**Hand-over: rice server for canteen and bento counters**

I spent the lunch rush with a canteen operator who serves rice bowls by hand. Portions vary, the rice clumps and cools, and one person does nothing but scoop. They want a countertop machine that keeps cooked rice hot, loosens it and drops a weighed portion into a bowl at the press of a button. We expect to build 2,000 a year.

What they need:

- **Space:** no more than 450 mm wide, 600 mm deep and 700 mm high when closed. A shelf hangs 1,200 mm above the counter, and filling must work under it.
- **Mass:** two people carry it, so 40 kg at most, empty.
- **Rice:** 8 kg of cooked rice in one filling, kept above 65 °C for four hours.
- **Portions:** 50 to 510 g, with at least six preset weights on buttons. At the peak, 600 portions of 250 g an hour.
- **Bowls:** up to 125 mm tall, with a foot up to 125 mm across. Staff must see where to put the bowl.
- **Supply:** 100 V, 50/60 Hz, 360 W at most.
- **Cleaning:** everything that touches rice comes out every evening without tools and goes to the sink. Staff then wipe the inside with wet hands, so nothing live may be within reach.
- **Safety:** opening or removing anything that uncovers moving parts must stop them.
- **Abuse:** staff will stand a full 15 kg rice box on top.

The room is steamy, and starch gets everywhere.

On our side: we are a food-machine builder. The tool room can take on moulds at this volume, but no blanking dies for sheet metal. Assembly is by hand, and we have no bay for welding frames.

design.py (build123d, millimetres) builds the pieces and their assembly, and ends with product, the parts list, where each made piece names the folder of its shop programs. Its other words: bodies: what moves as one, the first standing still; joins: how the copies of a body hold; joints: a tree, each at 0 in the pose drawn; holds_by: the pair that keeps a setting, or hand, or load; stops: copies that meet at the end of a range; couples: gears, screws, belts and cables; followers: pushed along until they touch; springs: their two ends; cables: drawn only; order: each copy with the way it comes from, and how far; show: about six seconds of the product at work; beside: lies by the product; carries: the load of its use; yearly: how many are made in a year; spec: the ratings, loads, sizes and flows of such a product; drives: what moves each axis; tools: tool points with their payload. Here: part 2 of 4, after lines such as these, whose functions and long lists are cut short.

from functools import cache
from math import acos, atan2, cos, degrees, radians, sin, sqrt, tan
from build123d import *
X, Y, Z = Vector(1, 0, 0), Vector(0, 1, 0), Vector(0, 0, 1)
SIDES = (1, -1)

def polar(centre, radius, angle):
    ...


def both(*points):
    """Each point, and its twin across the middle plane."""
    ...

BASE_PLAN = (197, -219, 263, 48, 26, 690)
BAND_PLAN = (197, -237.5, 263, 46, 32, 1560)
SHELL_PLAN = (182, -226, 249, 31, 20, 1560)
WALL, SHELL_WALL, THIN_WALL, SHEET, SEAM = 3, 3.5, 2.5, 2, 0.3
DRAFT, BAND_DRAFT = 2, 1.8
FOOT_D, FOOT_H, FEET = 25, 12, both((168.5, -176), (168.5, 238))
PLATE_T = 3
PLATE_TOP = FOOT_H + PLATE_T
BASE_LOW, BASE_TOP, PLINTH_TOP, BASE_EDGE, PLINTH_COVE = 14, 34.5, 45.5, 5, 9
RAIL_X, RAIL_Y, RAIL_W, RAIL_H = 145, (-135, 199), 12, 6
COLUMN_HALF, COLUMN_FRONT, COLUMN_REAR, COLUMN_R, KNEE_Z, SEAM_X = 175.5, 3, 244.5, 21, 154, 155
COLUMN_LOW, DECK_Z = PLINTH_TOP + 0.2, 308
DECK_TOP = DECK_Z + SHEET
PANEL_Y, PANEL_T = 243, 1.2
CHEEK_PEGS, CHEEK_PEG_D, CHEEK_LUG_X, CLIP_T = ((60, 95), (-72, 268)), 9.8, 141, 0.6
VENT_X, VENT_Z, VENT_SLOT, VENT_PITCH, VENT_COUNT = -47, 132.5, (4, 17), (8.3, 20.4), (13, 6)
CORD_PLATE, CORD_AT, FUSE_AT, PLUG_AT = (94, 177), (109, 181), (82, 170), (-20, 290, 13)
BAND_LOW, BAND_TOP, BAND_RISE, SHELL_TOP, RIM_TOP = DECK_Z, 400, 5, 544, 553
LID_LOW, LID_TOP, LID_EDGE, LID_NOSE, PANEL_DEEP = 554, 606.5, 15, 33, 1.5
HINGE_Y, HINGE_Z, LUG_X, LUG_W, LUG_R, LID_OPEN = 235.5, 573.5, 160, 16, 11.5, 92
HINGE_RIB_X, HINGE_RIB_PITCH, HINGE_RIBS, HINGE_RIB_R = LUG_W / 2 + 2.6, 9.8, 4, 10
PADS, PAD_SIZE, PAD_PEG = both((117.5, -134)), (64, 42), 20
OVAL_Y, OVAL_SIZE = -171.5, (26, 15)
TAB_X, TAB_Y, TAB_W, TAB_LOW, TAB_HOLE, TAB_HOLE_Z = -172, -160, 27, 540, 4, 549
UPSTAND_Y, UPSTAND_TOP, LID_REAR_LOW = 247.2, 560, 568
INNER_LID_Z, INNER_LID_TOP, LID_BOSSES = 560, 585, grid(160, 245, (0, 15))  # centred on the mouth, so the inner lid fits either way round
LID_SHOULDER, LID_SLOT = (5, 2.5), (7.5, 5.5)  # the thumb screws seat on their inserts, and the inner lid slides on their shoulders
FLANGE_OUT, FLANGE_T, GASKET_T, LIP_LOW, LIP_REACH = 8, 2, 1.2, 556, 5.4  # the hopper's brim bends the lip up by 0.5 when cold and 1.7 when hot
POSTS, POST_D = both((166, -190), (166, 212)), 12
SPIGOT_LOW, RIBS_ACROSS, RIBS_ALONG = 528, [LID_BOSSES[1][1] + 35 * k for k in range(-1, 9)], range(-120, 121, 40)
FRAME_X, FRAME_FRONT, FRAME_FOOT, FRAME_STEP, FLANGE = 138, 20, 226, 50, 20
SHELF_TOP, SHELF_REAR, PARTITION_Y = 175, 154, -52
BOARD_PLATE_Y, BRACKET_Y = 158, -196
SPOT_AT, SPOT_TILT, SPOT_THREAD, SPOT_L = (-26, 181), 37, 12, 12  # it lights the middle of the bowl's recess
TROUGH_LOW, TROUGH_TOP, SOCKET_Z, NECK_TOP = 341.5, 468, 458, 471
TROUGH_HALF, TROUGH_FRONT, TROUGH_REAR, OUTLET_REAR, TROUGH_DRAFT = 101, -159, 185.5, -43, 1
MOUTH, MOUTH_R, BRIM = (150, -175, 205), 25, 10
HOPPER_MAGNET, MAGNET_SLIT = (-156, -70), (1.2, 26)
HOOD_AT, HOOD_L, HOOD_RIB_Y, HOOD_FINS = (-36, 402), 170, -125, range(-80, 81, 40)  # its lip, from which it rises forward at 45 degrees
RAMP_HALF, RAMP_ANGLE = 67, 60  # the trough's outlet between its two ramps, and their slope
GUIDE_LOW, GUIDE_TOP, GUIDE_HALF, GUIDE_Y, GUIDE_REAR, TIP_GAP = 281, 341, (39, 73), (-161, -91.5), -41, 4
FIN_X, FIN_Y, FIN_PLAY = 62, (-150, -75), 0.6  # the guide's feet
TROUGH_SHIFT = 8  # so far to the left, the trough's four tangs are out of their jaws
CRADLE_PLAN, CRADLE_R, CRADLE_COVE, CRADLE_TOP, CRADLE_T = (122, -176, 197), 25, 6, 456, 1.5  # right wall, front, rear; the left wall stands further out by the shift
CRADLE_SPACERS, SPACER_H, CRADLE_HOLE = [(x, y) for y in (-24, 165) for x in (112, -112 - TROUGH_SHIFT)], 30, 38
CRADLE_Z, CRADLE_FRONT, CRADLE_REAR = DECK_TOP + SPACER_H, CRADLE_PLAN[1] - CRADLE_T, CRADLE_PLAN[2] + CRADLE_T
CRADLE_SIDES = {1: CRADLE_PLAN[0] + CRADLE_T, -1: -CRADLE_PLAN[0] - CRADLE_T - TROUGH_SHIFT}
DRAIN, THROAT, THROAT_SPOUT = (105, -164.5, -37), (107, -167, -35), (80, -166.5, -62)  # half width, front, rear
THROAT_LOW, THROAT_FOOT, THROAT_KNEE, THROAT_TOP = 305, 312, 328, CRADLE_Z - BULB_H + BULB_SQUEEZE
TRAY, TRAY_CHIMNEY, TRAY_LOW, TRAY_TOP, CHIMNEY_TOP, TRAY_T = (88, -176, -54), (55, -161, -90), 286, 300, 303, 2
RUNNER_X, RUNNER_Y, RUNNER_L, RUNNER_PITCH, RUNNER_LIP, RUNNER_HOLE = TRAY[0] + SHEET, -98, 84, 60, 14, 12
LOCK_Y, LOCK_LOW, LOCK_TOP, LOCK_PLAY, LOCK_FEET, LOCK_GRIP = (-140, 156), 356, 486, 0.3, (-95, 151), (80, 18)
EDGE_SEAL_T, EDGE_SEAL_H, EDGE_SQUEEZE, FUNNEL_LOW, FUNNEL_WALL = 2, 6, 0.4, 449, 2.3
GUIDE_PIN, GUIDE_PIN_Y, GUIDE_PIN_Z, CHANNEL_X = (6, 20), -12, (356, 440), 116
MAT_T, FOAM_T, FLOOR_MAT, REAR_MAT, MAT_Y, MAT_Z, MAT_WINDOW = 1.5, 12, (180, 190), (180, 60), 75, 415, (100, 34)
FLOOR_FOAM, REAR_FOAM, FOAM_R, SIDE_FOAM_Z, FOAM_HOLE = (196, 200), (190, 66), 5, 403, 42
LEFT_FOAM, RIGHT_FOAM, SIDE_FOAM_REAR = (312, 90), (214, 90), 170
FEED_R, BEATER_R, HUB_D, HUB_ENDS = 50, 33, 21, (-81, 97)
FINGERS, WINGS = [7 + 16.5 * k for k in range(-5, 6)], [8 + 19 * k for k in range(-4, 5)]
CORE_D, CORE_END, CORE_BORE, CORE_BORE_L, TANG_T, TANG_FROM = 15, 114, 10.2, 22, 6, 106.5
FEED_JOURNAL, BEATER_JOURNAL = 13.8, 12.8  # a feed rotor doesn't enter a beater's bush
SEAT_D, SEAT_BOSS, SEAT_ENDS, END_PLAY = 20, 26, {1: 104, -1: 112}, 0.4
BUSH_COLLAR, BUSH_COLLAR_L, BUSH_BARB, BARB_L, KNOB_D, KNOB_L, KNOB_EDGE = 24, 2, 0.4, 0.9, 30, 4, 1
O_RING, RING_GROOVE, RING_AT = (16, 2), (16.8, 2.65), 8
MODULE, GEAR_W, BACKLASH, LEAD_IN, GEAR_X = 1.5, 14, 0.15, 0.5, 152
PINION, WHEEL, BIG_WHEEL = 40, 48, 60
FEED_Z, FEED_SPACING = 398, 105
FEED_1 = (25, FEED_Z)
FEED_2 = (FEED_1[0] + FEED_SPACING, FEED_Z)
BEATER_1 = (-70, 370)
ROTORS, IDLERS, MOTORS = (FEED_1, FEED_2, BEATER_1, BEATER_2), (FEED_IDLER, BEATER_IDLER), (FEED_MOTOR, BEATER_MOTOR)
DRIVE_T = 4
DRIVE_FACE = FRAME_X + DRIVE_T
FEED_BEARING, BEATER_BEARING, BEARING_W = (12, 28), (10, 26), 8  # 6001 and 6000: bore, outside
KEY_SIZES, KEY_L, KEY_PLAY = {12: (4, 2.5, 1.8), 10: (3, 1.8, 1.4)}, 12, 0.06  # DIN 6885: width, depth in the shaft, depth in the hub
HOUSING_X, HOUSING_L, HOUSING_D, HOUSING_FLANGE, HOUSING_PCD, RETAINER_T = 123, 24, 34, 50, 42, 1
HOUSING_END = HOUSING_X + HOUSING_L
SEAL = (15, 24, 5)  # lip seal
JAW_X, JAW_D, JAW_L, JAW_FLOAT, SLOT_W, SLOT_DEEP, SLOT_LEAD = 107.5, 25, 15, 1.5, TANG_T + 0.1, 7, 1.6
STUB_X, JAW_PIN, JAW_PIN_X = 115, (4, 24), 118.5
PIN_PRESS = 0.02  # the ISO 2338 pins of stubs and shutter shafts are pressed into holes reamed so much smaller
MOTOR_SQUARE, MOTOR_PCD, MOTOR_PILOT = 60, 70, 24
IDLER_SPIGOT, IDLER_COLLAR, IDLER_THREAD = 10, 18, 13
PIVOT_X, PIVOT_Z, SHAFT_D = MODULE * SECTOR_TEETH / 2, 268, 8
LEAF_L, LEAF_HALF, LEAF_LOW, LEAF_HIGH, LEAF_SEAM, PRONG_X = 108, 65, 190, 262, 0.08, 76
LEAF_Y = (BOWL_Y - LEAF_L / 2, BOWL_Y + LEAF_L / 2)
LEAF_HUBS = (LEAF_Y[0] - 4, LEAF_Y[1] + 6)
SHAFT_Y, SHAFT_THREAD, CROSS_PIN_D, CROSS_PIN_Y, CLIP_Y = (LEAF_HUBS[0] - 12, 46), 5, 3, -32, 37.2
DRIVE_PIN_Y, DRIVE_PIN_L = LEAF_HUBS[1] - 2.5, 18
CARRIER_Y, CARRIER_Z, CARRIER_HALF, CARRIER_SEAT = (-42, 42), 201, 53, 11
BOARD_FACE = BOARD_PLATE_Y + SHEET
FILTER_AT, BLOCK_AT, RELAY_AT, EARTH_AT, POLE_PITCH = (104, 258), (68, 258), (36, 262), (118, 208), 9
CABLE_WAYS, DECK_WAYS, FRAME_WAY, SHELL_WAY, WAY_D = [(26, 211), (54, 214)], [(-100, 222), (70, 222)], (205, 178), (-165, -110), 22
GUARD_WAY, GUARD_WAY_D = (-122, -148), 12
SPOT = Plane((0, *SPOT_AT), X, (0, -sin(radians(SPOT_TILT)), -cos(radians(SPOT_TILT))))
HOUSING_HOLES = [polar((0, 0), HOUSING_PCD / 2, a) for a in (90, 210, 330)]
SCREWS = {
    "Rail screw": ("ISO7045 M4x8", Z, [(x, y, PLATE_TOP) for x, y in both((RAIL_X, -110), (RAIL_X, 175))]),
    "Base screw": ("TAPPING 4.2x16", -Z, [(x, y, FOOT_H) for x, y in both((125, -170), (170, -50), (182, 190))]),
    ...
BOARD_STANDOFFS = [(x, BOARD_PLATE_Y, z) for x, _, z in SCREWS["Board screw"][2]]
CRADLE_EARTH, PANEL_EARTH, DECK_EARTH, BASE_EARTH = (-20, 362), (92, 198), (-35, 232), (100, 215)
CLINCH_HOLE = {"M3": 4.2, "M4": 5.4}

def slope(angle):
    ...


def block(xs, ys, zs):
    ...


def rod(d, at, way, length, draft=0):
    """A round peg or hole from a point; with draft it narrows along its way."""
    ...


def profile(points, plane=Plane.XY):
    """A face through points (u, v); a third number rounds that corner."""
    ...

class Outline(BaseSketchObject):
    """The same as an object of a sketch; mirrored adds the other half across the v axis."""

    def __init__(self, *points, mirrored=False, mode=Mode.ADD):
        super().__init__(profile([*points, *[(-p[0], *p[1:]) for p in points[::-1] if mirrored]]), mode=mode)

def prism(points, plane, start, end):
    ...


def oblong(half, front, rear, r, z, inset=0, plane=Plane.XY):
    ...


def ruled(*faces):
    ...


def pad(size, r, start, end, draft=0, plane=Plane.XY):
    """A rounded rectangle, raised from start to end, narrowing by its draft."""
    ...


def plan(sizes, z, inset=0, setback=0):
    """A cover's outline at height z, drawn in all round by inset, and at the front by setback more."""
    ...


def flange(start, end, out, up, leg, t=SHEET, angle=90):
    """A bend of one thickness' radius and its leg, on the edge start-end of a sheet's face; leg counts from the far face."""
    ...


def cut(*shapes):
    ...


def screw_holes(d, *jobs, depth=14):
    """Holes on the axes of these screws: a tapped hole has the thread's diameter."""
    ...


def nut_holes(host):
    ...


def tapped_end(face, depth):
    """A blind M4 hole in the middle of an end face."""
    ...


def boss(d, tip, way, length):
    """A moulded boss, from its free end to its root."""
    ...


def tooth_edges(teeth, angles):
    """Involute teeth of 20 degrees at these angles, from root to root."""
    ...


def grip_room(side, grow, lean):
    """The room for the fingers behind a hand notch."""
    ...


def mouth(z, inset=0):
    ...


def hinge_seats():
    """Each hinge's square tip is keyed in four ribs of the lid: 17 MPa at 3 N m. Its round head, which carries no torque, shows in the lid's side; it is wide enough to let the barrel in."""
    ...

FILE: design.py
def top_panel(z, grow):
    """The shallow panel in the lid's top; its front edge dips round the oval."""
    half, front, rear, r = 153 + grow, -160 - grow, 219 + grow, 14 + grow
    wave = [(half - r, front), (80, front - 3), (40, front + 10), (0, front + 17)]
    edges = [Edge.make_spline([(x, y, z) for x, y in wave + [(-x, y) for x, y in wave[-2::-1]]], [-X, -X])]
    for side in SIDES:
        p = [(side * x, y, z) for x, y in [polar((half - r, front + r), r, a) for a in (-90, -45, 0)] + [polar((half - r, rear - r), r, a) for a in (0, 45, 90)]]
        edges += [Edge.make_three_point_arc(*p[:3]), Edge.make_line(*p[2:4]), Edge.make_three_point_arc(*p[3:])]
    return Face(Wire(edges + [Edge.make_line((half - r, rear, z), (r - half, rear, z))]))


@cache
def lid_body(inset):
    """The lid: a large round along the front runs into a smaller one along the sides and the rear."""
    top, edge, nose = LID_TOP - inset, LID_EDGE - inset, LID_NOSE - inset
    fall = lambda r, z: r - sqrt(r * r - max(z - top + r, 0) ** 2)
    levels = [LID_LOW - 6 + k * (top - edge - LID_LOW + 6) / 9 for k in range(9)] + [top - edge + edge * sin(radians(a)) for a in range(0, 91, 15)]
    outlines = [plan(SHELL_PLAN, z, inset + (z - SHELL_TOP) * slope(DRAFT) + fall(edge, z), fall(nose, z) - fall(edge, z)) for z in levels]
    body = Solid.make_loft([face.outer_wire() for face in outlines])
    return body - ruled(top_panel(top - PANEL_DEEP, 0.4 * inset), top_panel(top + 1, 4 + 0.4 * inset))


def lid_reliefs():
    """Room for the lid to swing past the rim, and the notches whose upper edges stop it on the lugs."""
    top = HINGE_Z + LUG_R + 0.6
    notch = [(LUG_W / 2 + 1.4, 550), (LUG_W / 2 + 1, top), (-LUG_W / 2 - 1, top), (-LUG_W / 2 - 1.4, 550)]
    notches = [prism([(side * LUG_X + x, z) for x, z in notch], Plane.XZ, -300, -HINGE_Y) for side in SIDES]
    over_upstand = prism([(HINGE_Y + 5, LID_LOW), (300, LID_LOW), (300, LID_REAR_LOW), (HINGE_Y + 6, LID_REAR_LOW)], Plane.YZ, -LUG_X, LUG_X)
    return notches + [over_upstand, prism([(HINGE_Y - 5, LID_LOW - 1), (300, LID_LOW - 1), (300, 561), (HINGE_Y + 7, 561, 3)], Plane.YZ, -240, 240)]


def segment(half, back, reach, z):
    """A bow-shaped face on the lid's front edge."""
    ends = both((half, SHELL_PLAN[1] + back, z))
    return Face(Wire([Edge.make_three_point_arc(ends[1], (0, SHELL_PLAN[1] - reach, z), ends[0]), Edge.make_line(*ends)]))


def make_lid(drilled=True):
    ceiling, floor = LID_TOP - PANEL_DEEP - WALL, LID_TOP - PANEL_DEEP
    with BuildPart() as lid:
        add(lid_body(0) & block((-200, 200), (-250, 260), (LID_LOW, 620)))
        loft([segment(72, 3, 10.5, LID_LOW), segment(70, 3, 10, LID_LOW + 2.5), segment(52, 3, 0.5, LID_LOW + 5.5)], ruled=True)  # finger lip
        cut(lid_body(WALL), ruled(segment(48, -0.3, 7.5, LID_LOW), segment(34, -0.5, 3, LID_LOW + 2)))
        within = lid_body(WALL / 2)
        hinge_rib = lambda x, reach: ruled(*(Pos(x, 0) * oblong(half, front, 260, 0, z) for half, front, z in ((1.1, HINGE_Y - HINGE_RIB_R, HINGE_Z - HINGE_RIB_R), (1.5, reach, LID_TOP)))) & within
        add([hinge_rib(side * (LUG_X + HINGE_RIB_X), HINGE_Y - 16) for side in SIDES])
        cut(*lid_reliefs())
        past_upstand = prism([(HINGE_Y + 9, LID_LOW), (300, LID_LOW), (300, LID_REAR_LOW), (HINGE_Y + 10.4, LID_REAR_LOW)], Plane.YZ, -LUG_X, LUG_X)
        add([hinge_rib(side * (LUG_X - HINGE_RIB_X - k * HINGE_RIB_PITCH), RIBS_ACROSS[-1] - 16) - past_upstand for k in range(HINGE_RIBS) for side in SIDES])  # they lead the torque into the grid
        cut(*hinge_seats())
        add(ruled(*(Pos(TAB_X, TAB_Y) * oblong(half, -wide, wide, 0, z) for half, wide, z in ((1.1, TAB_W / 2 - 1, TAB_LOW), (1.8, TAB_W / 2 + 1, LID_TOP)))) & (within + block((-180, 0), (-200, 0), (TAB_LOW, LID_LOW))))
        cut(block((TAB_X - 3, TAB_X + 3), (TAB_Y - 5, TAB_Y + 5), (TAB_LOW, TAB_LOW + 5)))  # seat of the interlock magnet
        if drilled:
            cut(rod(TAB_HOLE, (TAB_X - 3, TAB_Y, TAB_HOLE_Z), X, 6))
        rib = ((0.75, INNER_LID_TOP + 1), (1, LID_TOP))  # a grid of ribs bears a full rice box
        add([ruled(*(oblong(190, y - half, y + half, 0, z) for half, z in rib)) & within for y in RIBS_ACROSS])
        add([ruled(*(Pos(x, 0) * oblong(half, -240, 260, 0, z + 0.5) for half, z in rib)) & within for x in RIBS_ALONG])
        for x, y in LID_BOSSES:  # bosses for inserts
            add(boss(10, (x, y, INNER_LID_TOP), Z, ceiling - INNER_LID_TOP + 1))
            cut(rod(5, (x, y, INNER_LID_TOP), Z, 8), rod(4.6, (x, y, INNER_LID_TOP), Z, ceiling - INNER_LID_TOP, 0.6))
        cut(*(rod(4, (x + side * PAD_PEG, y, ceiling - 1), Z, 6) for x, y in PADS for side in SIDES))
        with BuildSketch(Plane.XY.offset(LID_TOP - 0.6)):
            with Locations((0, OVAL_Y)):
                Ellipse(OVAL_SIZE[0] + 0.2, OVAL_SIZE[1] + 0.2)
        extrude(amount=2, mode=Mode.SUBTRACT)
    return lid.part


def make_lid_pad():
    with BuildPart() as part:
        loft([oblong(PAD_SIZE[0] / 2, -PAD_SIZE[1] / 2, PAD_SIZE[1] / 2, 12, z, inset) for z, inset in ((0, 0), (1, 0.02), (3, 0.8))], ruled=True)
        for x, length in ((-19.5, 18), (-6.5, 26), (6.5, 26), (19.5, 18)):
            add(Pos(x, 0) * pad((6, length), 2.9, 2.5, 4.5, 25))
        add([rod(3.9, (side * PAD_PEG, 0, 0), -Z, 3) for side in SIDES])  # pegs
        cut(pad((26, 26), 3, 0, 1, 10), *(Pos(side * 19.5, 6 * k) * pad((8, 5), 2, 0, 1, 10) for side in SIDES for k in SIDES))  # cored out
    return part.part


def make_oval():
    with BuildPart() as oval:
        for z, size in ((0, 1), (1.2, 0.97), (2.3, 0.75), (3, 0.35)):
            with BuildSketch(Plane.XY.offset(z)):
                Ellipse(OVAL_SIZE[0] * size, OVAL_SIZE[1] * size)
        loft()
    return oval.part


def inner_lid_body(inset):
    return ruled(mouth(INNER_LID_Z - 6 - inset, 6.15 + 0.9 * inset), mouth(INNER_LID_Z + 1, 6 + 1.05 * inset), mouth(INNER_LID_TOP - inset, 16 + inset))


def make_inner_lid():
    with BuildPart() as lid:
        add(inner_lid_body(0))
        extrude(mouth(INNER_LID_Z, -FLANGE_OUT), FLANGE_T, dir=Z)
        cut(inner_lid_body(2))
        for k in range(-3, 4):  # drip ribs lead the condensate back to the rice
            add(Pos(k * 22, 15) * pad((2, 300), 0, INNER_LID_TOP - 1, INNER_LID_TOP - 7, 3))
        with BuildSketch(Plane.XY.offset(INNER_LID_TOP)):  # the slots point at its middle, so it swells freely in the steam and stays centred
            with Locations(*[Pos(x, y) * Rot(0, 0, degrees(atan2(y - sum(MOUTH[1:]) / 2, x))) for x, y in LID_BOSSES]):
                SlotOverall(*LID_SLOT)
        extrude(amount=-3, mode=Mode.SUBTRACT)
    return lid.part


def lip_body(inset):
    """The cone of the gasket's lip, which points down and inward."""
    return ruled(mouth(LIP_LOW, inset + 1 - FLANGE_OUT + LIP_REACH), mouth(INNER_LID_Z - GASKET_T, inset + 1 - FLANGE_OUT))


def make_gasket():
    """A channel that is stretched over the inner lid's flange, and a lip so thin that the lid's weight bends it."""
    with BuildPart() as gasket:
        extrude(mouth(INNER_LID_Z - GASKET_T, -FLANGE_OUT - GASKET_T), FLANGE_T + 2 * GASKET_T, dir=Z)
        extrude(mouth(INNER_LID_Z, -FLANGE_OUT), FLANGE_T, dir=Z, mode=Mode.SUBTRACT)
        extrude(mouth(INNER_LID_Z - GASKET_T, 3 - FLANGE_OUT), FLANGE_T + 2 * GASKET_T, dir=Z, mode=Mode.SUBTRACT)
        add(lip_body(0) - lip_body(GASKET_T))
    return gasket.part


def make_base_plate():
    with BuildPart() as plate:
        extrude(plan(BASE_PLAN, FOOT_H, WALL + 1), PLATE_T, dir=Z)
        cut(*(Pos(0, 0, -2 * PLATE_T) * grip_room(side, 0, 0) for side in SIDES))
        with Locations(*[(x, y, PLATE_TOP) for x, y in FEET]):
            Hole(4.5)
        cut(*screw_holes(4.5, "Rail screw", "Base screw", "Frame screw"), rod(4, (*BASE_EARTH, FOOT_H), Z, PLATE_T))
        cut(*(pad((8, 90), 3.9, 0, 20, plane=Plane((x, 150, 0))) for x in range(-80, 81, 20)))  # air inlet
    return plate.part


def make_rail():
    with BuildPart() as rail:
        with BuildSketch(Plane.XZ.offset(-RAIL_Y[1])):
            Rectangle(RAIL_W, RAIL_H)
        extrude(amount=RAIL_Y[1] - RAIL_Y[0])
        with Locations(*[(0, y, RAIL_H / 2) for _, y, _ in SCREWS["Rail screw"][2][::2]]):
            Hole(2)
    return rail.part


def side_frame(side):
    """The right frame is cut away for the motors; the left one reaches forward under the deck."""
    outer, inner = side * FRAME_X, side * (FRAME_X - SHEET)
    front, rear, low, high = FRAME_FRONT + 2 * SHEET, PANEL_Y - 2 * SHEET, PLATE_TOP + 2 * SHEET, DECK_Z - 2 * SHEET
    start = 130 if side > 0 else -125
    upper = [(start - 2, high), (start - 2, 211, 6), (front, 211)] if side > 0 else [(start - 12, high), (start - 12, 302), (6, 160), (front, 160, 3)]
    hand = "Right" if side > 0 else "Left"
    with BuildPart() as frame:
        with BuildSketch(Plane.YZ.offset(inner)):
            Outline((front, low), (FRAME_FOOT, low), (FRAME_FOOT, FRAME_STEP, 3), (rear, FRAME_STEP), (rear, high), *upper)
        extrude(amount=side * SHEET)
        add(flange((inner, 30, low), (inner, 220, low), -Z, -X * side, FLANGE))
        add(flange((inner, start + 2, high), (inner, 233, high), Z, -X * side, FLANGE))
        add(flange((outer, front, 55), (outer, front, 150), -Y, X * side, 18.5))
        add(flange((outer, rear, 54), (outer, rear, 298), Y, X * side, 18.5))
        cut(*nut_holes(f"{hand} frame"), *screw_holes(4.5, "Front screw", f"{hand} shelf screw", "Panel screw"))
        cut(*(rod(GUARD_WAY_D, (inner, *at), X * side, SHEET) for at in CHEEK_PEGS))
        if side > 0:
            cut(rod(WAY_D, (inner, *FRAME_WAY), X, SHEET))
        else:
            cut(*(rod(10, (x, y, DECK_Z), -Z, SHEET) for x, y in CRADLE_SPACERS))  # notches for the heads of the spacers' screws
    return frame.part


def make_right_frame():
    return side_frame(1)


def make_left_frame():
    return side_frame(-1)


def make_shelf():
    """The scale's shelf; its front stands up as the partition behind the bucket."""
    half, low, front = FRAME_X - SHEET, SHELF_TOP - SHEET, PARTITION_Y + 2 * SHEET
    narrow, wide = 112, half - 2 * SHEET
    with BuildPart() as shelf:
        with BuildSketch(Plane.XY.offset(low)):
            Outline((narrow, front), (narrow, 26, 3), (wide, 26), (wide, SHELF_REAR), mirrored=True)
        extrude(amount=SHEET)
        add(flange((-narrow, front, SHELF_TOP), (narrow, front, SHELF_TOP), -Y, Z, 10))
        with BuildSketch(Plane.XZ.offset(-PARTITION_Y)):
            Outline((narrow, low + 10), (narrow + 13, 216), (half - 3, 219), (half - 3, DECK_Z - 6), mirrored=True)
        extrude(amount=-SHEET)
        add([flange((side * wide, 30, low), (side * wide, SHELF_REAR - 4, low), X * side, -Z, 24) for side in SIDES])
        add(flange((-narrow, SHELF_REAR, low), (narrow, SHELF_REAR, low), Y, -Z, 24))
        with BuildSketch(Plane.XZ.offset(-PARTITION_Y)), Locations(*both((PIVOT_X, PIVOT_Z))):  # the shafts pass with their drive pins in
            Circle(6.5)
            SlotOverall(DRIVE_PIN_L + 4, CROSS_PIN_D + 2, rotation=90)
        extrude(amount=-SHEET, mode=Mode.SUBTRACT)
        cut(*nut_holes("Shelf"), *screw_holes(4, "Up stop screw", "Down stop screw", depth=50))
        cut(pad((28, 38), 3, low, SHELF_TOP, plane=Plane((0, SPOT_AT[0] + 4, 0))))  # window for the spotlight
        cut(*screw_holes(6.6, "Cell screw"), *screw_holes(4.5, "Motor bracket screw"))
    return shelf.part


def make_board_plate():
    half, low, high = 130, 46.5, DECK_Z - 2 * SHEET
    with BuildPart() as plate:
        with BuildSketch(Plane.XZ.offset(-BOARD_FACE)):
            Outline((half, low, 4), (half, high - 12), (half - 28, high), mirrored=True)
        extrude(amount=SHEET)
        add(flange((30 - half, BOARD_FACE, high), (half - 30, BOARD_FACE, high), Z, Y, FLANGE))
        cut(*screw_holes(4.5, "Plate screw"), *nut_holes("Board plate"), *(rod(4.2, at, Y, SHEET) for at in BOARD_STANDOFFS))
        cut(rod(4, (EARTH_AT[0], BOARD_PLATE_Y, EARTH_AT[1]), Y, SHEET))
        cut(*(rod(WAY_D, (x, BOARD_PLATE_Y, z), Y, SHEET) for x, z in CABLE_WAYS))
    return plate.part


def make_deck():
    with BuildPart() as deck:
        extrude(plan(BAND_PLAN, DECK_Z, SHELL_WALL + 0.5), SHEET, dir=Z)
        extrude(oblong(*THROAT_SPOUT, 8, DECK_Z, -THIN_WALL - SEAM), SHEET, dir=Z, mode=Mode.SUBTRACT)
        window = [(FRAME_X - 1, -152), (173, -152), (173, 172), (FRAME_X - 1, 172), (FRAME_X - 1, 123), (46, 123), (46, 55), (FRAME_X - 1, 55)]
        with BuildSketch(Plane.XY.offset(DECK_Z)):
            Outline(*[(*p, 3) for p in window])
        extrude(amount=SHEET, mode=Mode.SUBTRACT)  # for the drive plate and the feed motor
        cut(*screw_holes(4.5, "Deck screw", "Hanger screw", "Post screw", "Spacer screw", "Chute screw", "Runner screw"), *nut_holes("Deck"), rod(4, (*DECK_EARTH, DECK_Z), Z, SHEET))
        with Locations(*[(x, y, DECK_TOP) for x, y in DECK_WAYS]):
            Hole(WAY_D / 2)
        with Locations((*GUARD_WAY, DECK_TOP)):
            Hole(GUARD_WAY_D / 2)
    return deck.part


def make_deck_angle():
    inner, front, rear, low, high = FRAME_X - SHEET, -114, -72, DECK_Z - 22, DECK_Z - 2 * SHEET
    with BuildPart() as angle:
        with BuildSketch(Plane.YZ.offset(inner)):
            Outline((front, low), (rear, low), (rear, high), (front, high))
        extrude(amount=SHEET)
        add(flange((inner, front, high), (inner, rear, high), Z, -X, FLANGE))
        cut(*nut_holes("Deck angle"))
    return angle.part


def make_tray_runner():
    """A Z of sheet under the deck, on whose lip the drip tray slides; its web's inner face is at x = 0."""
    half, low, high = RUNNER_L / 2, TRAY_LOW + SHEET, DECK_Z - 2 * SHEET
    with BuildPart() as runner:
        with BuildSketch(Plane.YZ):
            Outline((half, low), (half, high), mirrored=True)
        extrude(amount=SHEET)
        add([flange((SHEET, -half, high), (SHEET, half, high), Z, X, FLANGE), flange((0, -half, low), (0, half, low), -Z, -X, RUNNER_LIP)])
        with Locations(*[(RUNNER_HOLE, side * RUNNER_PITCH / 2, DECK_Z) for side in SIDES]):
            Hole(CLINCH_HOLE["M4"] / 2, SHEET)
    return runner.part


POST_L, POST_THREAD = SHELL_TOP - SHELL_WALL - DECK_TOP, 12


def make_post():
    with BuildPart() as post:
        Cylinder(POST_D / 2, POST_L, align=(Align.CENTER, Align.CENTER, Align.MIN))
        tapped_end(Plane.XY.rotated((180, 0, 0)), POST_THREAD)
        tapped_end(Plane.XY.offset(POST_L), POST_THREAD)
    return post.part


def make_panel_bracket():
    half, low, high = 146, DECK_TOP + 2 * SHEET, 522
    with BuildPart() as bracket:
        with BuildSketch(Plane.XZ.offset(-BRACKET_Y)):
            Outline((half, low), (half, high, 6), mirrored=True)
            with Locations((0, 377)):
                RectangleRounded(230, 75, 8, mode=Mode.SUBTRACT)  # for the key board's and the display's cables
        extrude(amount=-SHEET)
        add(flange((-half, BRACKET_Y + SHEET, low), (half, BRACKET_Y + SHEET, low), -Z, Y, FLANGE))
        cut(*screw_holes(4.5, "Fascia screw", "Bracket screw"))
    return bracket.part


def make_spot_bracket():
    """Its foot lies under the shelf, and its tongue rises through the shelf's window."""
    half, foot, rear, low = 12, 28, 11, SHELF_TOP - 2 * SHEET
    front = SPOT_AT[0] + (SPOT_AT[1] - low) / slope(SPOT_TILT) + 2 * SHEET * slope(SPOT_TILT / 2)
    with BuildPart() as bracket:
        with BuildSketch(Plane.XY.offset(low)):
            Outline((half, front), (half, -1, 2), (foot, -1, 3), (foot, rear, 3), mirrored=True)
        extrude(amount=SHEET)
        add(flange((-half, front, low + SHEET), (half, front, low + SHEET), -Y, Z, 32, angle=SPOT_TILT))
        cut(*screw_holes(3.4, "Spot screw"), rod(SPOT_THREAD + 0.2, SPOT.origin - SPOT.z_dir * 4, SPOT.z_dir, 8))
    return bracket.part


def mains_holes():
    return [rod(d, (x, PANEL_Y - 1, z), Y, 5) for d, (x, z) in ((16.2, CORD_AT), (12.2, FUSE_AT))]

def make_rear_panel():
    with BuildPart() as panel:
        with BuildSketch(Plane.XZ.offset(-PANEL_Y)):
            with Locations((0, (PLINTH_TOP + DECK_Z) / 2)):
                RectangleRounded(2 * (SEAM_X - SEAM), DECK_Z - PLINTH_TOP - 2 * SEAM, 1.5)
            with Locations((VENT_X, VENT_Z)), GridLocations(*VENT_PITCH, *VENT_COUNT):
                SlotOverall(VENT_SLOT[1], VENT_SLOT[0], rotation=90, mode=Mode.SUBTRACT)
        extrude(amount=-PANEL_T)
        cut(*screw_holes(4.5, "Panel screw"), *mains_holes(), rod(4, (PANEL_EARTH[0], PANEL_Y, PANEL_EARTH[1]), Y, PANEL_T))
    return panel.part


def make_cord_plate():
    with BuildPart() as plate:
        with BuildSketch(Plane.XZ.offset(-PANEL_Y - PANEL_T)):
            with Locations(CORD_PLATE):
                RectangleRounded(66, 60, 8)
        extrude(amount=-PANEL_T)
        cut(*mains_holes())
    return plate.part


# ---------------------------------------------------------------- heated cradle, hopper and rotors

def cradle_plan(z, inset=0):
    right, front, rear = CRADLE_PLAN
    return Pos(-TROUGH_SHIFT / 2, 0) * oblong(right + TROUGH_SHIFT / 2, front, rear, CRADLE_R, z, inset)


@cache
def cradle_body(grow, top):
    """The room inside the cradle, grown all round."""
    with BuildPart() as body:
        extrude(cradle_plan(CRADLE_Z + CRADLE_T - grow, -grow), top - CRADLE_Z - CRADLE_T + grow, dir=Z)
        fillet(body.faces().sort_by(Axis.Z)[0].edges(), CRADLE_COVE + grow)
    return body.part


def cradle_holes():
    """Diameter, place on the outside, and way inward of each round hole."""
    holes = [(CRADLE_HOLE, (CRADLE_SIDES[1], *at), -X) for at in ROTORS] + [(4, (CRADLE_EARTH[0], CRADLE_REAR, CRADLE_EARTH[1]), -Y)]
    holes += [(GUIDE_PIN[0], (CRADLE_SIDES[side], GUIDE_PIN_Y, z), -X * side) for z in GUIDE_PIN_Z for side in SIDES]
    return holes + [(4.5, (x, y, CRADLE_Z), Z) for x, y in CRADLE_SPACERS]


def make_cradle():
    """A seamless, earthed pan. With the rim's funnel above and the throat below it makes a closed well, which drains into the drip tray; all that is live lies outside it, and the studs of its sensors are welded on, without holes."""
    with BuildPart() as cradle:
        add(cradle_body(CRADLE_T, CRADLE_TOP))
        cut(cradle_body(0, CRADLE_TOP))
        extrude(oblong(*DRAIN, 9, CRADLE_Z), CRADLE_T, dir=Z, mode=Mode.SUBTRACT)
        cut(*(rod(d, at, way, CRADLE_T) for d, at, way in cradle_holes()))
    return cradle.part


def throat_plan(z, inset=0):
    return oblong(*THROAT, 11, z, inset)


def throat_funnel(grow):
    """The room in the throat, from the spout's drip edge up to the seal; grown, it is the outside of the sloping floor."""
    drop, spout = 0.6 * grow, lambda z, lean: oblong(*THROAT_SPOUT, 8, z, lean - grow)
    sections = [spout(THROAT_LOW - (not grow), 0.15), spout(THROAT_FOOT - drop, 0), throat_plan(THROAT_KNEE - drop, 0.15 - 0.8 * grow)]
    return ruled(*sections, *[throat_plan(THROAT_TOP + 1)] * (not grow))


def make_throat():
    """It stands on the deck, and its seal is squeezed under the cradle. Its floor falls at 30 degrees to a spout that passes through the deck and drips into the tray."""
    rib_front, rib_rear = THROAT[1] - 1, FIN_Y[0] - 1.2 - FIN_PLAY
    with BuildPart() as throat:
        loft([throat_plan(DECK_TOP, -THIN_WALL - 0.3), throat_plan(THROAT_TOP, -THIN_WALL)], ruled=True)
        extrude(throat_plan(DECK_TOP, -2 * THIN_WALL), THIN_WALL, dir=Z)
        loft([throat_plan(DECK_TOP, -0.5), throat_plan(THROAT_KNEE - 1.5, -0.25)], ruled=True, mode=Mode.SUBTRACT)
        add(throat_funnel(THIN_WALL))
        cut(throat_funnel(0))
        for x, in both((FIN_X + 8,)):  # ribs that stop the outlet guide's front feet, with a lead-in
            loft([Pos(x, 0) * oblong(half, rib_front, rear, 0, z) for half, rear, z in ((1.1, rib_rear, THROAT_LOW), (1, rib_rear - 0.2, THROAT_FOOT), (0.85, THROAT[1] + 2, THROAT_KNEE - 3))], ruled=True)
    return throat.part


def chimney(grow, low, high):
    return ruled(*(oblong(*TRAY_CHIMNEY, 8, z, (z - CHIMNEY_TOP) * slope(1) - grow) for z in (low, high)))


def tray_body(inset):
    return ruled(*(oblong(*TRAY, 8, z, inset + (TRAY_TOP - z) * slope(1)) for z in (TRAY_LOW + inset, TRAY_TOP + inset)))


def make_drip_tray():
    """A moat of 0.14 L round the outlet guide, which takes all that the well sheds. Its chimney stands higher than its rim. Once the guide is lifted out, it slides forward and goes to the sink."""
    with BuildPart() as tray:
        add(tray_body(0))
        cut(tray_body(TRAY_T))
        add(chimney(TRAY_T, TRAY_LOW + 1, CHIMNEY_TOP))
        cut(chimney(0, TRAY_LOW - 1, CHIMNEY_TOP + 1))
    return tray.part


def slab(size, thickness, r, window=None, holes=()):
    with BuildPart() as part:
        with BuildSketch():
            RectangleRounded(*size, r)
            if window:
                RectangleRounded(*window, r, mode=Mode.SUBTRACT)
            for at in holes:
                with Locations(at):
                    Circle(FOAM_HOLE / 2, mode=Mode.SUBTRACT)
        extrude(amount=thickness)
    return part.part


def make_floor_insulation():
    return slab(FLOOR_FOAM, FOAM_T, FOAM_R, MAT_WINDOW)


def make_rear_insulation():
    return slab(REAR_FOAM, FOAM_T, FOAM_R)


def make_left_insulation():
    return slab(LEFT_FOAM, FOAM_T, FOAM_R)


FOAM_HOLES = [(y - SIDE_FOAM_REAR + RIGHT_FOAM[0] / 2, z - SIDE_FOAM_Z) for y, z in ROTORS[:2]]


def make_right_insulation():
    return slab(RIGHT_FOAM, FOAM_T, FOAM_R, holes=FOAM_HOLES)


def neck(z, inset=0):
    """The outside of trough and hopper neck at height z."""
    return oblong(TROUGH_HALF, TROUGH_FRONT, TROUGH_REAR, 10, z, inset - (z - TROUGH_LOW) * slope(TROUGH_DRAFT))


@cache
def trough_body(inset):
    """The floor follows the rear feed shaft's sweep, and rises in a ridge between the two shafts."""
    low, r, ridge, socket = TROUGH_LOW + inset, FEED_Z - TROUGH_LOW - inset, FEED_1[0] + FEED_SPACING / 2, -WALL - SEAM + inset
    step, foot, rear = SOCKET_Z - 1.2 * (WALL - inset), 24 + inset / 2, FEED_2[0] + r + 2
    with BuildPart() as body:
        loft([neck(low, inset), neck(step, inset)], ruled=True)
        with BuildSketch(Plane.YZ):
            Outline((-200, low), (ridge - foot, low), (ridge, TROUGH_LOW + 19 + 1.3 * inset, 3 + inset), (ridge + foot, low), (rear, low, r), (rear, 500), (-200, 500))
        extrude(amount=150, both=True, mode=Mode.INTERSECT)
        loft([neck(step, inset), neck(SOCKET_Z - 0.89 + 0.3 * inset, socket), neck(TROUGH_TOP + inset, socket)], ruled=True)
    return body.part


def seats(side):
    """Closed, round seats: the rotors' forces stay within the trough. The right ones grip their bushes, the left ones take the plugs."""
    return [rod(SEAT_D + 0.2 * (side < 0), (side * SEAT_ENDS[side], *at), -X * side, SEAT_ENDS[side] - 96, 0.5 * (side < 0)) for at in ROTORS]


def channel_rib(side, hand):
    """One of two ribs that slide down over the cradle's guide pins; they take the drives' torque."""
    near, low, high = GUIDE_PIN[0] / 2 + 0.15, GUIDE_PIN_Z[0] - 9, GUIDE_PIN_Z[1] + 9
    section = lambda x, lean: profile([(GUIDE_PIN_Y + hand * y, z) for y, z in ((near + lean, low + 6), (near + 2, low + lean), (near + WALL - lean, low + lean), (near + WALL - lean, high - lean), (near + lean, high - lean))], Plane.YZ.offset(side * x))
    return ruled(section(TROUGH_HALF - 1, 0), section(CHANNEL_X, 0.12))


def outlet(low):
    """The opening in the trough's floor, under the beaters."""
    return ruled(*(oblong(TROUGH_HALF, TROUGH_FRONT, OUTLET_REAR + WALL + 0.5, 10, z, WALL + 0.5) for z in (low, TROUGH_LOW + 4)))


def ramp(side, inset):
    """It narrows the outlet at 60 degrees, and its back follows the first beater's sweep. Drawn in by inset, it is the room under it."""
    foot, top, low, r = RAMP_HALF + inset / sin(radians(RAMP_ANGLE)), 410, TROUGH_LOW - inset, BEATER_R + TIP_GAP + inset
    x = lambda z: side * (foot + (z - TROUGH_LOW) / slope(RAMP_ANGLE))
    wedge = prism([(x(low), low), (side * 130, low), (side * 130, top), (x(top), top)], Plane.XZ, -BEATER_1[0], -TROUGH_FRONT + 10)
    front, floor = BEATER_1[0] - r, BEATER_1[1] - r
    sweep = prism([(front - 1, top + 17), (front + 0.6, floor, r), (0, floor), (0, top + 17)], Plane.YZ, -140, 140)
    within = ruled(*(oblong(TROUGH_HALF, TROUGH_FRONT, 0, 10, z, WALL - 1 + (z - TROUGH_LOW) * slope(0.6)) for z in (low, top))) if inset else trough_body(WALL / 2)
    return (wedge - sweep) & within


def make_trough():
    with BuildPart() as trough:
        add(trough_body(0))
        add([boss(SEAT_BOSS, (side * SEAT_ENDS[side], *at), -X * side, SEAT_ENDS[side] - TROUGH_HALF + 1) for at in ROTORS for side in SIDES])
        add([channel_rib(side, hand) for side in SIDES for hand in SIDES])
        cut(trough_body(WALL), *seats(1), *seats(-1))
        cut(outlet(TROUGH_LOW - 1))
        add([ramp(side, 0) for side in SIDES])
        cut(*(ramp(side, WALL) for side in SIDES))
    return trough.part


LOCK_X = -SEAT_ENDS[-1] - KNOB_L - LOCK_PLAY


def make_trough_lock():
    """It drops in between the plugs' knobs and the well's left wall, and only when all four tangs are in their jaws; the hopper keeps it down.
    Its ribs bear on the cradle with their heels and on the rim's funnel with their tops."""
    (front, rear), back, wall = LOCK_Y, LOCK_X - WALL, CRADLE_SIDES[-1] + CRADLE_T
    heel, top = wall + LOCK_PLAY, wall + EDGE_SEAL_T - EDGE_SQUEEZE + FUNNEL_WALL + 0.1 + LOCK_PLAY
    half, slot_top = GUIDE_PIN[0] / 2 + LOCK_PLAY, GUIDE_PIN_Z[1] + GUIDE_PIN[0]
    with BuildPart() as lock:
        with BuildSketch(Plane.YZ.offset(back)):
            Outline((front, LOCK_LOW, 4), (rear, LOCK_LOW), (rear, LOCK_TOP, 8), (front, LOCK_TOP, 8))
            with Locations(*[(y, CRADLE_Z + CRADLE_T) for y in LOCK_FEET]):
                Rectangle(10, 20, align=(Align.CENTER, Align.MIN))
            with Locations((GUIDE_PIN_Y, 0)):  # it slides down over the left guide pins
                Outline((16, LOCK_LOW - 1), (half, LOCK_LOW + 30), (half, slot_top, half - 0.1), mirrored=True, mode=Mode.SUBTRACT)
            with Locations((FEED_1[0] + FEED_SPACING / 2, LOCK_TOP - LOCK_GRIP[1] / 2 - 7)):
                SlotOverall(*LOCK_GRIP, mode=Mode.SUBTRACT)
        extrude(amount=WALL)
        cut(prism([(LOCK_X - 1.5, LOCK_LOW - 20), (LOCK_X - 1.5, LOCK_LOW), (LOCK_X, LOCK_LOW + 5), (LOCK_X, LOCK_LOW - 20)], Plane.XZ, -rear, -front))  # lead-in that pushes the plugs home
        for y in [at[0] + side * 7 for at in ROTORS for side in SIDES]:
            outline = [(back + 1, LOCK_LOW), (heel, LOCK_LOW + 0.5), (heel, LOCK_LOW + 3), (top, LOCK_LOW + 7), (top, CRADLE_TOP + 2), (back + 1, CRADLE_TOP + 4)]
            add(prism(outline, Plane.XZ, -y - 2, -y + 2) & prism([(back + 1, y - 1.1), (heel, y - 0.9), (heel, y + 0.9), (back + 1, y + 1.1)], Plane.XY, TROUGH_LOW, LOCK_TOP))
    return lock.part


HOOD = Plane((0, *HOOD_AT), X, (0, 1, 1))


@cache
def hopper_body(inset):
    """Its front slopes back as a hood over the beaters: the stored rice lies on that, and only what the feed pushes under its lip reaches them."""
    body = ruled(neck(TROUGH_LOW + 20 - inset, inset), neck(NECK_TOP + inset / 3, inset), mouth(SHELL_TOP - 10 + inset / 3, inset + 0.6), mouth(RIM_TOP + 3.5 + inset, inset))
    return body.split(HOOD.offset(inset - WALL))


def magnet_window():
    """Through the brim, outside the gasket: the interlock magnet snaps up past a barb on each long side, against a ledge at each end. A slit lets the outer side spring."""
    barbs = [prism([(side * 2.55, 0), (side * 2.55, 0.45), (side * 2.15, 0.45), (side * 2.15, 0.3)], Plane.XZ, -2, 2) for side in SIDES]
    slit = Pos(MAGNET_SLIT[0] / 2 - 2.55, 0) * pad(MAGNET_SLIT, 0.5, 0, 3)
    return block((-2.55, 2.55), (-5.1, 5.1), (0, 2.5)) + block((-2.55, 2.55), (-3.5, 3.5), (0, 3)) + slit - barbs


def make_hopper():
    front, top = TROUGH_FRONT - 10, SHELL_TOP - 10
    with BuildPart() as hopper:
        add(hopper_body(0))
        loft([mouth(RIM_TOP + 0.5, -BRIM), mouth(RIM_TOP + 3.5, -BRIM)], ruled=True)
        skirt = ruled(neck(SOCKET_Z), neck(top)) - ruled(neck(SOCKET_Z, 1.6), neck(top, 4.3))  # it shuts the beaters' bay
        rib = ruled(*(oblong(TROUGH_HALF + 1, HOOD_RIB_Y - half, HOOD_RIB_Y + half, 0, z) for half, z in ((1, SOCKET_Z + 5), (1.7, top))))
        add([part.split(HOOD.offset(-1), Keep.BOTTOM) for part in (skirt, rib)])
        cut(hopper_body(WALL))
        inside = ruled(neck(TROUGH_LOW, WALL + 0.5), neck(SOCKET_Z, WALL + 0.5))
        cut(block((-130, 130), (front, 200), (300, SOCKET_Z)) - (inside & HOOD * block((-130, 130), (-HOOD_L, 0), (-WALL, 0))))
        fin = lambda half, z, end: profile([(-half, -end), (half, -end), (half, end - HOOD_L), (-half, end - HOOD_L)], HOOD.offset(z))
        add([Pos(x, 0) * ruled(fin(1.15, -1, 2), fin(0.9, 14, 35)) for x in HOOD_FINS])
        cut(Pos(*HOPPER_MAGNET, RIM_TOP + 0.5) * magnet_window())
    return hopper.part


@cache
def guide_body(inset):
    """A funnel whose sides fall at 60 degrees to a mouth 72 wide, within the 76 between the shutter's shafts; and behind it a floor under the first beater."""
    (narrow, wide), (front, rear), past = GUIDE_HALF, GUIDE_Y, inset / WALL
    share = lambda z: (z - GUIDE_LOW) / (GUIDE_TOP - GUIDE_LOW)
    chute = ruled(*(oblong(narrow + (wide - narrow) * share(z), front + 3 * (1 - share(z)), rear - 1 + share(z), 8, z, inset) for z in (GUIDE_LOW - past, GUIDE_TOP + past)))
    sweep = rod(2 * (BEATER_R + TIP_GAP + WALL - inset), (-TROUGH_HALF, *BEATER_1), X, 2 * TROUGH_HALF)
    return chute + (sweep & ruled(*(oblong(TROUGH_HALF, front, GUIDE_REAR, 8, z, inset + (GUIDE_TOP - z) * slope(1)) for z in (DECK_TOP, GUIDE_TOP + past))))


def make_outlet_guide():
    """It stands in the drip tray, 3.5 clear of the cradle's edge all round. What runs down its outside meets its feet, and goes to the tray."""
    levels, edge, end = ((0.8, TRAY_LOW + TRAY_T, 0.5), (1.35, GUIDE_TOP, 0)), THROAT_SPOUT[0] - FIN_PLAY, THROAT_SPOUT[2] - FIN_PLAY
    with BuildPart() as guide:
        add(guide_body(0))
        for side in SIDES:
            loft([Pos(side * FIN_X, 0) * oblong(half, FIN_Y[0], end + 0.25 - lean, 0, z) for half, z, lean in levels], ruled=True)
            for y in FIN_Y:
                loft([Pos(side * (FIN_X + edge) / 2, y) * oblong((edge - FIN_X) / 2 + 0.25 - lean, -half, half, 0, z) for half, z, lean in levels], ruled=True)
        cut(guide_body(WALL))
    return guide.part


CORE_FLAT, CORE_FLAT_HALF = CORE_D - 1, 55


def core_profile(journal):
    (left, right), r, j, bore = HUB_ENDS, CORE_D / 2, journal / 2, CORE_BORE / 2
    return [(0, left + CORE_BORE_L), (bore, left + CORE_BORE_L), (bore, left + 0.5), (bore + 0.5, left), (r, left), (r, right), (j, right), (j, CORE_END - 1), (j - 1, CORE_END), (0, CORE_END)]


@cache
def core(journal):
    """A bore for the plug's pin at the left, a journal and a tang at the right: it goes in one way only."""
    with BuildPart() as part:
        with BuildSketch(Plane.XZ):
            Outline(*core_profile(journal))
        revolve(axis=Axis.Z)
        with BuildSketch(Plane.XZ):
            for across, start, end in ((TANG_T, TANG_FROM, CORE_END), (CORE_FLAT, -CORE_FLAT_HALF, CORE_FLAT_HALF)):  # the tang, and flats that key the overmoulding
                with Locations(*both((across / 2 + CORE_D / 2, (start + end) / 2))):
                    Rectangle(CORE_D, end - start)
        extrude(amount=CORE_D, both=True, mode=Mode.SUBTRACT)
    return part.part


def make_rotor_core():
    return core(FEED_JOURNAL)


def make_beater_core():
    return core(BEATER_JOURNAL)


def rotor(blade, stations, journal):
    """Acetal moulded over the core: a hub, and a pair of blades at each station, by turns upright and level."""
    (left, right), r = HUB_ENDS, CORE_D / 2
    with BuildPart() as part:
        with BuildSketch(Plane.XZ):
            Outline((r - 1, left), (r, left), (HUB_D / 2, left + 0.2), (HUB_D / 2, right - 0.2), (r, right), (r - 1, right))
        revolve(axis=Axis.Z)
        add([Pos(0, 0, z) * Rot(0, 0, 90 * k + half) * blade for k, z in enumerate(stations) for half in (0, 180)])
        cut(core(journal), rod(CORE_BORE + 1, (0, 0, left), Z, CORE_BORE_L + 1))
    return part.part


def blade(root, tip, reach):
    """A blade along x, whose six-sided sections (across, along the shaft) leave the mould either way."""
    section = lambda a, b, x: profile([(a, 0), (a * 0.75, b), (-a * 0.75, b), (-a, 0), (-a * 0.75, -b), (a * 0.75, -b)] if a < b else [(0, b), (a, b * 0.7), (a, -b * 0.7), (0, -b), (-a, -b * 0.7), (-a, b * 0.7)], Plane.YZ.offset(x))
    return ruled(section(root[0] / 2, root[1] / 2, 0 if root[0] > CORE_D else CORE_D / 2 - 1), section(tip[0] / 2, tip[1] / 2, reach))


def make_feed_rotor():
    """One finger alone bears the 8 N m of a jam with 31 MPa; hot acetal yields at 40."""
    return rotor(blade((20.8, 5.6), (10, 3.2), FEED_R - 0.3), FINGERS, FEED_JOURNAL)


def make_beater():
    return rotor(blade((3.8, 24), (2.6, 21), BEATER_R), WINGS, BEATER_JOURNAL)


def bush_profile(bore, outside, length, collar, collar_l, barb=0):
    r = outside / 2
    nose = [(r, length - BARB_L), (r + barb, length - BARB_L), (r + barb, length - BARB_L + 0.2), (r - 0.2, length)] if barb else [(r, length - 0.4), (r - 0.4, length)]
    return [(bore / 2, 0), (collar / 2, 0), (collar / 2, collar_l), (r, collar_l), *nose, (bore / 2, length)]


def bush(*sizes):
    with BuildPart() as part:
        with BuildSketch(Plane.XZ):
            Polygon(*bush_profile(*sizes), align=None)
        revolve(axis=Axis.Z)
    return part.part


BUSH_X = SEAT_ENDS[1] + BUSH_COLLAR_L
ROTOR_BUSH, BEATER_BUSH = ((round(journal + 0.2, 1), SEAT_D + 0.08, BUSH_X - HUB_ENDS[1] - END_PLAY, BUSH_COLLAR, BUSH_COLLAR_L, BUSH_BARB) for journal in (FEED_JOURNAL, BEATER_JOURNAL))


def make_rotor_bush():
    """Its barb snaps through the trough's wall, so it stays there in the wash."""
    return bush(*ROTOR_BUSH)


def make_beater_bush():
    return bush(*BEATER_BUSH)


def plug_profile():
    """From the knob's back, at z = -4, to the tip of the pin on which the rotor's left end turns."""
    r, groove, pin, shoulder = SEAT_D / 2 - 0.1, RING_GROOVE[0] / 2, CORE_BORE / 2 - 0.1, SEAT_ENDS[-1] + HUB_ENDS[0] - END_PLAY
    tip = shoulder + CORE_BORE_L - 2
    return [(0, -KNOB_L), (KNOB_D / 2 - KNOB_EDGE, -KNOB_L), (KNOB_D / 2, KNOB_EDGE - KNOB_L), (KNOB_D / 2, 0), (r, 0), (r, RING_AT), (groove, RING_AT), (groove, RING_AT + RING_GROOVE[1]), (r, RING_AT + RING_GROOVE[1]),
            (r, shoulder - 1), (r - 1, shoulder), (pin, shoulder), (pin, tip - 1.5), (pin - 1.5, tip), (0, tip)]


def make_rotor_plug():
    """Its O-ring seals it and keeps it in while the trough is carried; in the well, the trough's lock stands 0.3 behind its knob."""
    with BuildPart() as plug:
        with BuildSketch(Plane.XZ):
            Polygon(*plug_profile(), align=None)
        revolve(axis=Axis.Z)
    return plug.part


SHAFT_BUSH = (SHAFT_D + 0.2, CARRIER_SEAT + 0.08, 6, 15, 2)  # sector and clip keep the collars against the carrier


def make_shaft_bush():
    return bush(*SHAFT_BUSH)


# ---------------------------------------------------------------- feed and beater drives

def make_drive_plate():
    edge = [(24, 188), (160, 188), (160, 430), (-50, 430), (-92, 456), (-148, 456), (-148, 316), (-44, 212), (24, 212)]
    with BuildPart() as plate:
        with BuildSketch(Plane.YZ.offset(FRAME_X)):
            Outline(*[(*p, 5) for p in edge])
        extrude(amount=DRIVE_T)
        for d, places in ((HOUSING_D, ROTORS), (MOTOR_PILOT, MOTORS), (IDLER_SPIGOT, IDLERS), (GUARD_WAY_D, CHEEK_PEGS[1:])):
            with Locations(Plane.YZ.offset(DRIVE_FACE)), Locations(*places):
                Hole(d / 2)
        cut(*screw_holes(4.5, "Drive plate screw", "Angle screw", "Motor screw"), *screw_holes(4, "Housing screw"))
    return plate.part


def housing_profile(bearing):
    seat, body, rim, end = bearing[1] / 2, HOUSING_D / 2 - 0.02, HOUSING_FLANGE / 2, HOUSING_L
    step, floor = DRIVE_FACE - HOUSING_X, end - 2 * BEARING_W
    return [(9, 0), (body - 0.5, 0), (body, 0.5), (body, step), (rim, step), (rim, end), (seat + 0.4, end), (seat, end - 0.4), (seat, floor), (SEAL[1] / 2, floor), (SEAL[1] / 2, 2), (9, 2)]


def housing(bearing):
    with BuildPart() as part:
        with BuildSketch(Plane.XZ):
            Polygon(*housing_profile(bearing), align=None)
        revolve(axis=Axis.Z)
        with Locations(*[(u, v, HOUSING_L) for u, v in HOUSING_HOLES]):
            Hole(2.25, depth=7)
    return part.part


def make_feed_housing():
    return housing(FEED_BEARING)


def make_beater_housing():
    return housing(BEATER_BEARING)


def make_retainer():
    with BuildPart() as retainer:
        with BuildSketch():
            Circle(HOUSING_FLANGE / 2 + 1)
            Circle(11, mode=Mode.SUBTRACT)
            with Locations(*HOUSING_HOLES):
                Circle(2.25, mode=Mode.SUBTRACT)
        extrude(amount=RETAINER_T)
    return retainer.part


STUB_L, STUB_SHOULDER, END_THREAD = GEAR_X + GEAR_W - 0.3 - STUB_X, HOUSING_END - 2 * BEARING_W - STUB_X, 9
KEY_X = GEAR_X + GEAR_W / 2 - 0.5


def stub_profile(d):
    track, r = SEAL[0] / 2, d / 2
    return [(0, 0), (track - 0.5, 0), (track, 0.5), (track, STUB_SHOULDER - 0.5), (track - 0.5, STUB_SHOULDER), (r, STUB_SHOULDER), (r, STUB_L - 0.5), (r - 0.5, STUB_L), (0, STUB_L)]


def key_seat(d, middle, high=5):
    """The room of a DIN 6885 A key in a shaft along z, on its +x side."""
    width, depth, _ = KEY_SIZES[d]
    return pad((width, KEY_L), width / 2 - 0.01, d / 2 - depth, d / 2 - depth + high, plane=Plane((0, 0, middle), Y, X))


def stub(d):
    with BuildPart() as part:
        with BuildSketch(Plane.XZ):
            Polygon(*stub_profile(d), align=None)
        revolve(axis=Axis.Z)
        with Locations(Plane((0, 0, JAW_PIN_X - STUB_X), Y, X)):
            Hole((JAW_PIN[0] - PIN_PRESS) / 2)
        cut(key_seat(d, KEY_X - STUB_X))
        tapped_end(Plane.XY.offset(STUB_L), END_THREAD)
    return part.part


def make_feed_stub():
    return stub(FEED_BEARING[0])


def make_beater_stub():
    return stub(BEATER_BEARING[0])


JAW_BORE, JAW_PIN_HOLE = SEAL[0] + 2 * JAW_FLOAT, JAW_PIN[0] + 0.1


def make_coupling_jaw():
    """The middle of an Oldham coupling: it slides on the stub's cross pin, and the tang slides in its slot, square to that. The slot's lead-in takes up the float."""
    with BuildPart() as jaw:
        Cylinder(JAW_D / 2, JAW_L, align=(Align.CENTER, Align.CENTER, Align.MIN))
        with Locations(Plane.XY.offset(JAW_L)):
            Hole(JAW_BORE / 2, JAW_L - SLOT_DEEP + 0.2)
        with BuildSketch(Plane.XZ):
            Outline((SLOT_W / 2 + SLOT_LEAD, 0), (SLOT_W / 2, SLOT_LEAD), (SLOT_W / 2, SLOT_DEEP), mirrored=True)
        extrude(amount=JAW_D, both=True, mode=Mode.SUBTRACT)
        with Locations(Plane((0, 0, JAW_PIN_X - JAW_X), Y, X)):
            Hole(JAW_PIN_HOLE / 2)
    return jaw.part


IDLER_L, IDLER_GROOVE = GEAR_X + GEAR_W + 4 - FRAME_X - 0.5, GEAR_X + GEAR_W + 0.3 - FRAME_X - 0.5


def idler_profile():
    spigot, collar, r, face, seat = IDLER_SPIGOT / 2 - 0.02, IDLER_COLLAR / 2, FEED_BEARING[0] / 2 - 0.05, DRIVE_T - 0.5, GEAR_X - FRAME_X - 0.5
    groove = [(r, IDLER_GROOVE), (4.5, IDLER_GROOVE), (4.5, IDLER_GROOVE + 1.3), (r, IDLER_GROOVE + 1.3)]  # for a DIN 6799 clip
    return [(0, 0), (spigot - 0.4, 0), (spigot, 0.4), (spigot, face), (collar, face), (collar, seat), (r, seat), *groove, (r, IDLER_L - 0.5), (r - 0.5, IDLER_L), (0, IDLER_L)]


def make_idler_pin():
    with BuildPart() as pin:
        with BuildSketch(Plane.XZ):
            Polygon(*idler_profile(), align=None)
        revolve(axis=Axis.Z)
        tapped_end(Plane.XY.rotated((180, 0, 0)), IDLER_THREAD)
    return pin.part


def gear(teeth, bore, keyed=True, milled=False):
    width, _, depth = KEY_SIZES[bore]
    with BuildPart() as part:
        edges = tooth_edges(teeth, [k * 360 / teeth for k in range(teeth)])
        extrude(Face(Wire(edges + [Edge.make_line(edges[-1] @ 1, edges[0] @ 0)])), GEAR_W, dir=Z)
        with Locations(Plane.XY.offset(GEAR_W), Plane.XY.rotated((180, 0, 0))):
            CounterSinkHole(bore / 2 + 0.01, bore / 2 + LEAD_IN, GEAR_W, 90)
        if keyed:
            with BuildSketch():
                Rectangle(bore / 2 + depth, width + KEY_PLAY, align=(Align.MIN, Align.CENTER))
                if milled:  # in laminate the keyway is milled, and ends round
                    with Locations((bore / 2 + depth, 0)):
                        Circle((width + KEY_PLAY) / 2)
            extrude(amount=GEAR_W, mode=Mode.SUBTRACT)
    return part.part


def make_pinion():
    return gear(PINION, BEATER_BEARING[0])


def make_wheel():
    return gear(WHEEL, FEED_BEARING[0])


def make_idler():
    return gear(WHEEL, FEED_BEARING[0], keyed=False)


def make_big_wheel():
    return gear(BIG_WHEEL, BEATER_BEARING[0], milled=True)



def leaf_ends():
    """The room between a leaf's end plates: it opens toward the seam."""
    (front, rear), gain = LEAF_Y, 160 * slope(0.6)
    return prism([(-40, front + 1.8), (120, front + 1.8 + gain), (120, rear - 1.8 - gain), (-40, rear - 1.8)], Plane.XY, 150, 320)


def leaf_bowl(inset):
    """The right leaf's round floor, from end to end."""
    low, high = (LEAF_SEAM, LEAF_LOW + inset), (LEAF_HALF - inset, LEAF_HIGH)
    edges = [Edge.make_three_point_arc(low, (45 - 0.75 * inset, 214 + 0.66 * inset), high)]
    corners = [high, (high[0], high[1] + 5 * inset), (high[0] - 12, PIVOT_Z + 4 + 5 * inset), (-5 * inset, PIVOT_Z + 4 + 5 * inset), (-5 * inset, low[1] - inset), low] if inset else [high, (high[0] - 12, PIVOT_Z + 4), (LEAF_SEAM, PIVOT_Z - 2), low]
    edges += [Edge.make_line(a, b) for a, b in zip(corners, corners[1:])]
    return Solid.extrude(Plane.XZ.offset(-LEAF_Y[0]) * Face(Wire(edges)), Y * (LEAF_Y[1] - LEAF_Y[0]))


def leaf(side):
    front, rear = LEAF_Y
    with BuildPart() as part:
        add(leaf_bowl(0))
        add([rod(d, (PIVOT_X, y, PIVOT_Z), way, length, 0.6) for d, y, way, length in ((15, front + 4, -Y, front + 4 - LEAF_HUBS[0]), (DRIVE_PIN_L, rear - 4, Y, LEAF_HUBS[1] - rear + 4))])
        prong = [(60, LEAF_HIGH - 2), (PRONG_X + 6, LEAF_HIGH - 6, 2), (PRONG_X + 4, 222, 3.5), (PRONG_X - 4, 222, 3.5), (PRONG_X - 6, LEAF_HIGH - 15, 3), (60, LEAF_HIGH - 15)]
        add(prism(prong, Plane.XZ, -front - 4, -front) - leaf_ends())
        cut(leaf_bowl(THIN_WALL) & leaf_ends())
        cut(rod(SHAFT_D + 0.2, (PIVOT_X, 0, PIVOT_Z), -Y, -SHAFT_Y[0]))
        half, floor, end = CROSS_PIN_D / 2 + 0.06, DRIVE_PIN_Y - CROSS_PIN_D / 2, LEAF_HUBS[1]
        with BuildSketch(Plane.XY.offset(PIVOT_Z)), Locations((PIVOT_X, 0)):  # slot for the drive pin
            Outline((half, floor), (half, end - 0.8), (half + 0.6, end), mirrored=True)
        extrude(amount=DRIVE_PIN_L, both=True, mode=Mode.SUBTRACT)
        if side < 0:
            mirror(about=Plane.YZ, mode=Mode.REPLACE)
    return part.part


def make_right_leaf():
    return leaf(1)


def make_left_leaf():
    return leaf(-1)


def shaft_profile():
    (front, rear), r, thread, groove, shoulder = SHAFT_Y, SHAFT_D / 2, SHAFT_THREAD / 2, CLIP_Y - 0.1, LEAF_HUBS[0] + 0.3
    return [(0, front), (thread - 0.5, front), (thread, front + 0.5), (thread, shoulder - 2), (thread - 0.6, shoulder - 2), (thread - 0.6, shoulder), (r, shoulder), (r, groove), (3, groove), (3, groove + 0.9), (r, groove + 0.9), (r, rear - 0.5), (r - 0.5, rear), (0, rear)]


def make_shutter_shaft():
    with BuildPart() as shaft:
        with BuildSketch(Plane.XZ):
            Polygon(*shaft_profile(), align=None)
        revolve(axis=Axis.Z)
        with Locations(*[Plane((0, 0, y), Y, X) for y in (CROSS_PIN_Y, DRIVE_PIN_Y)]):
            Hole((CROSS_PIN_D - PIN_PRESS) / 2)
    return shaft.part
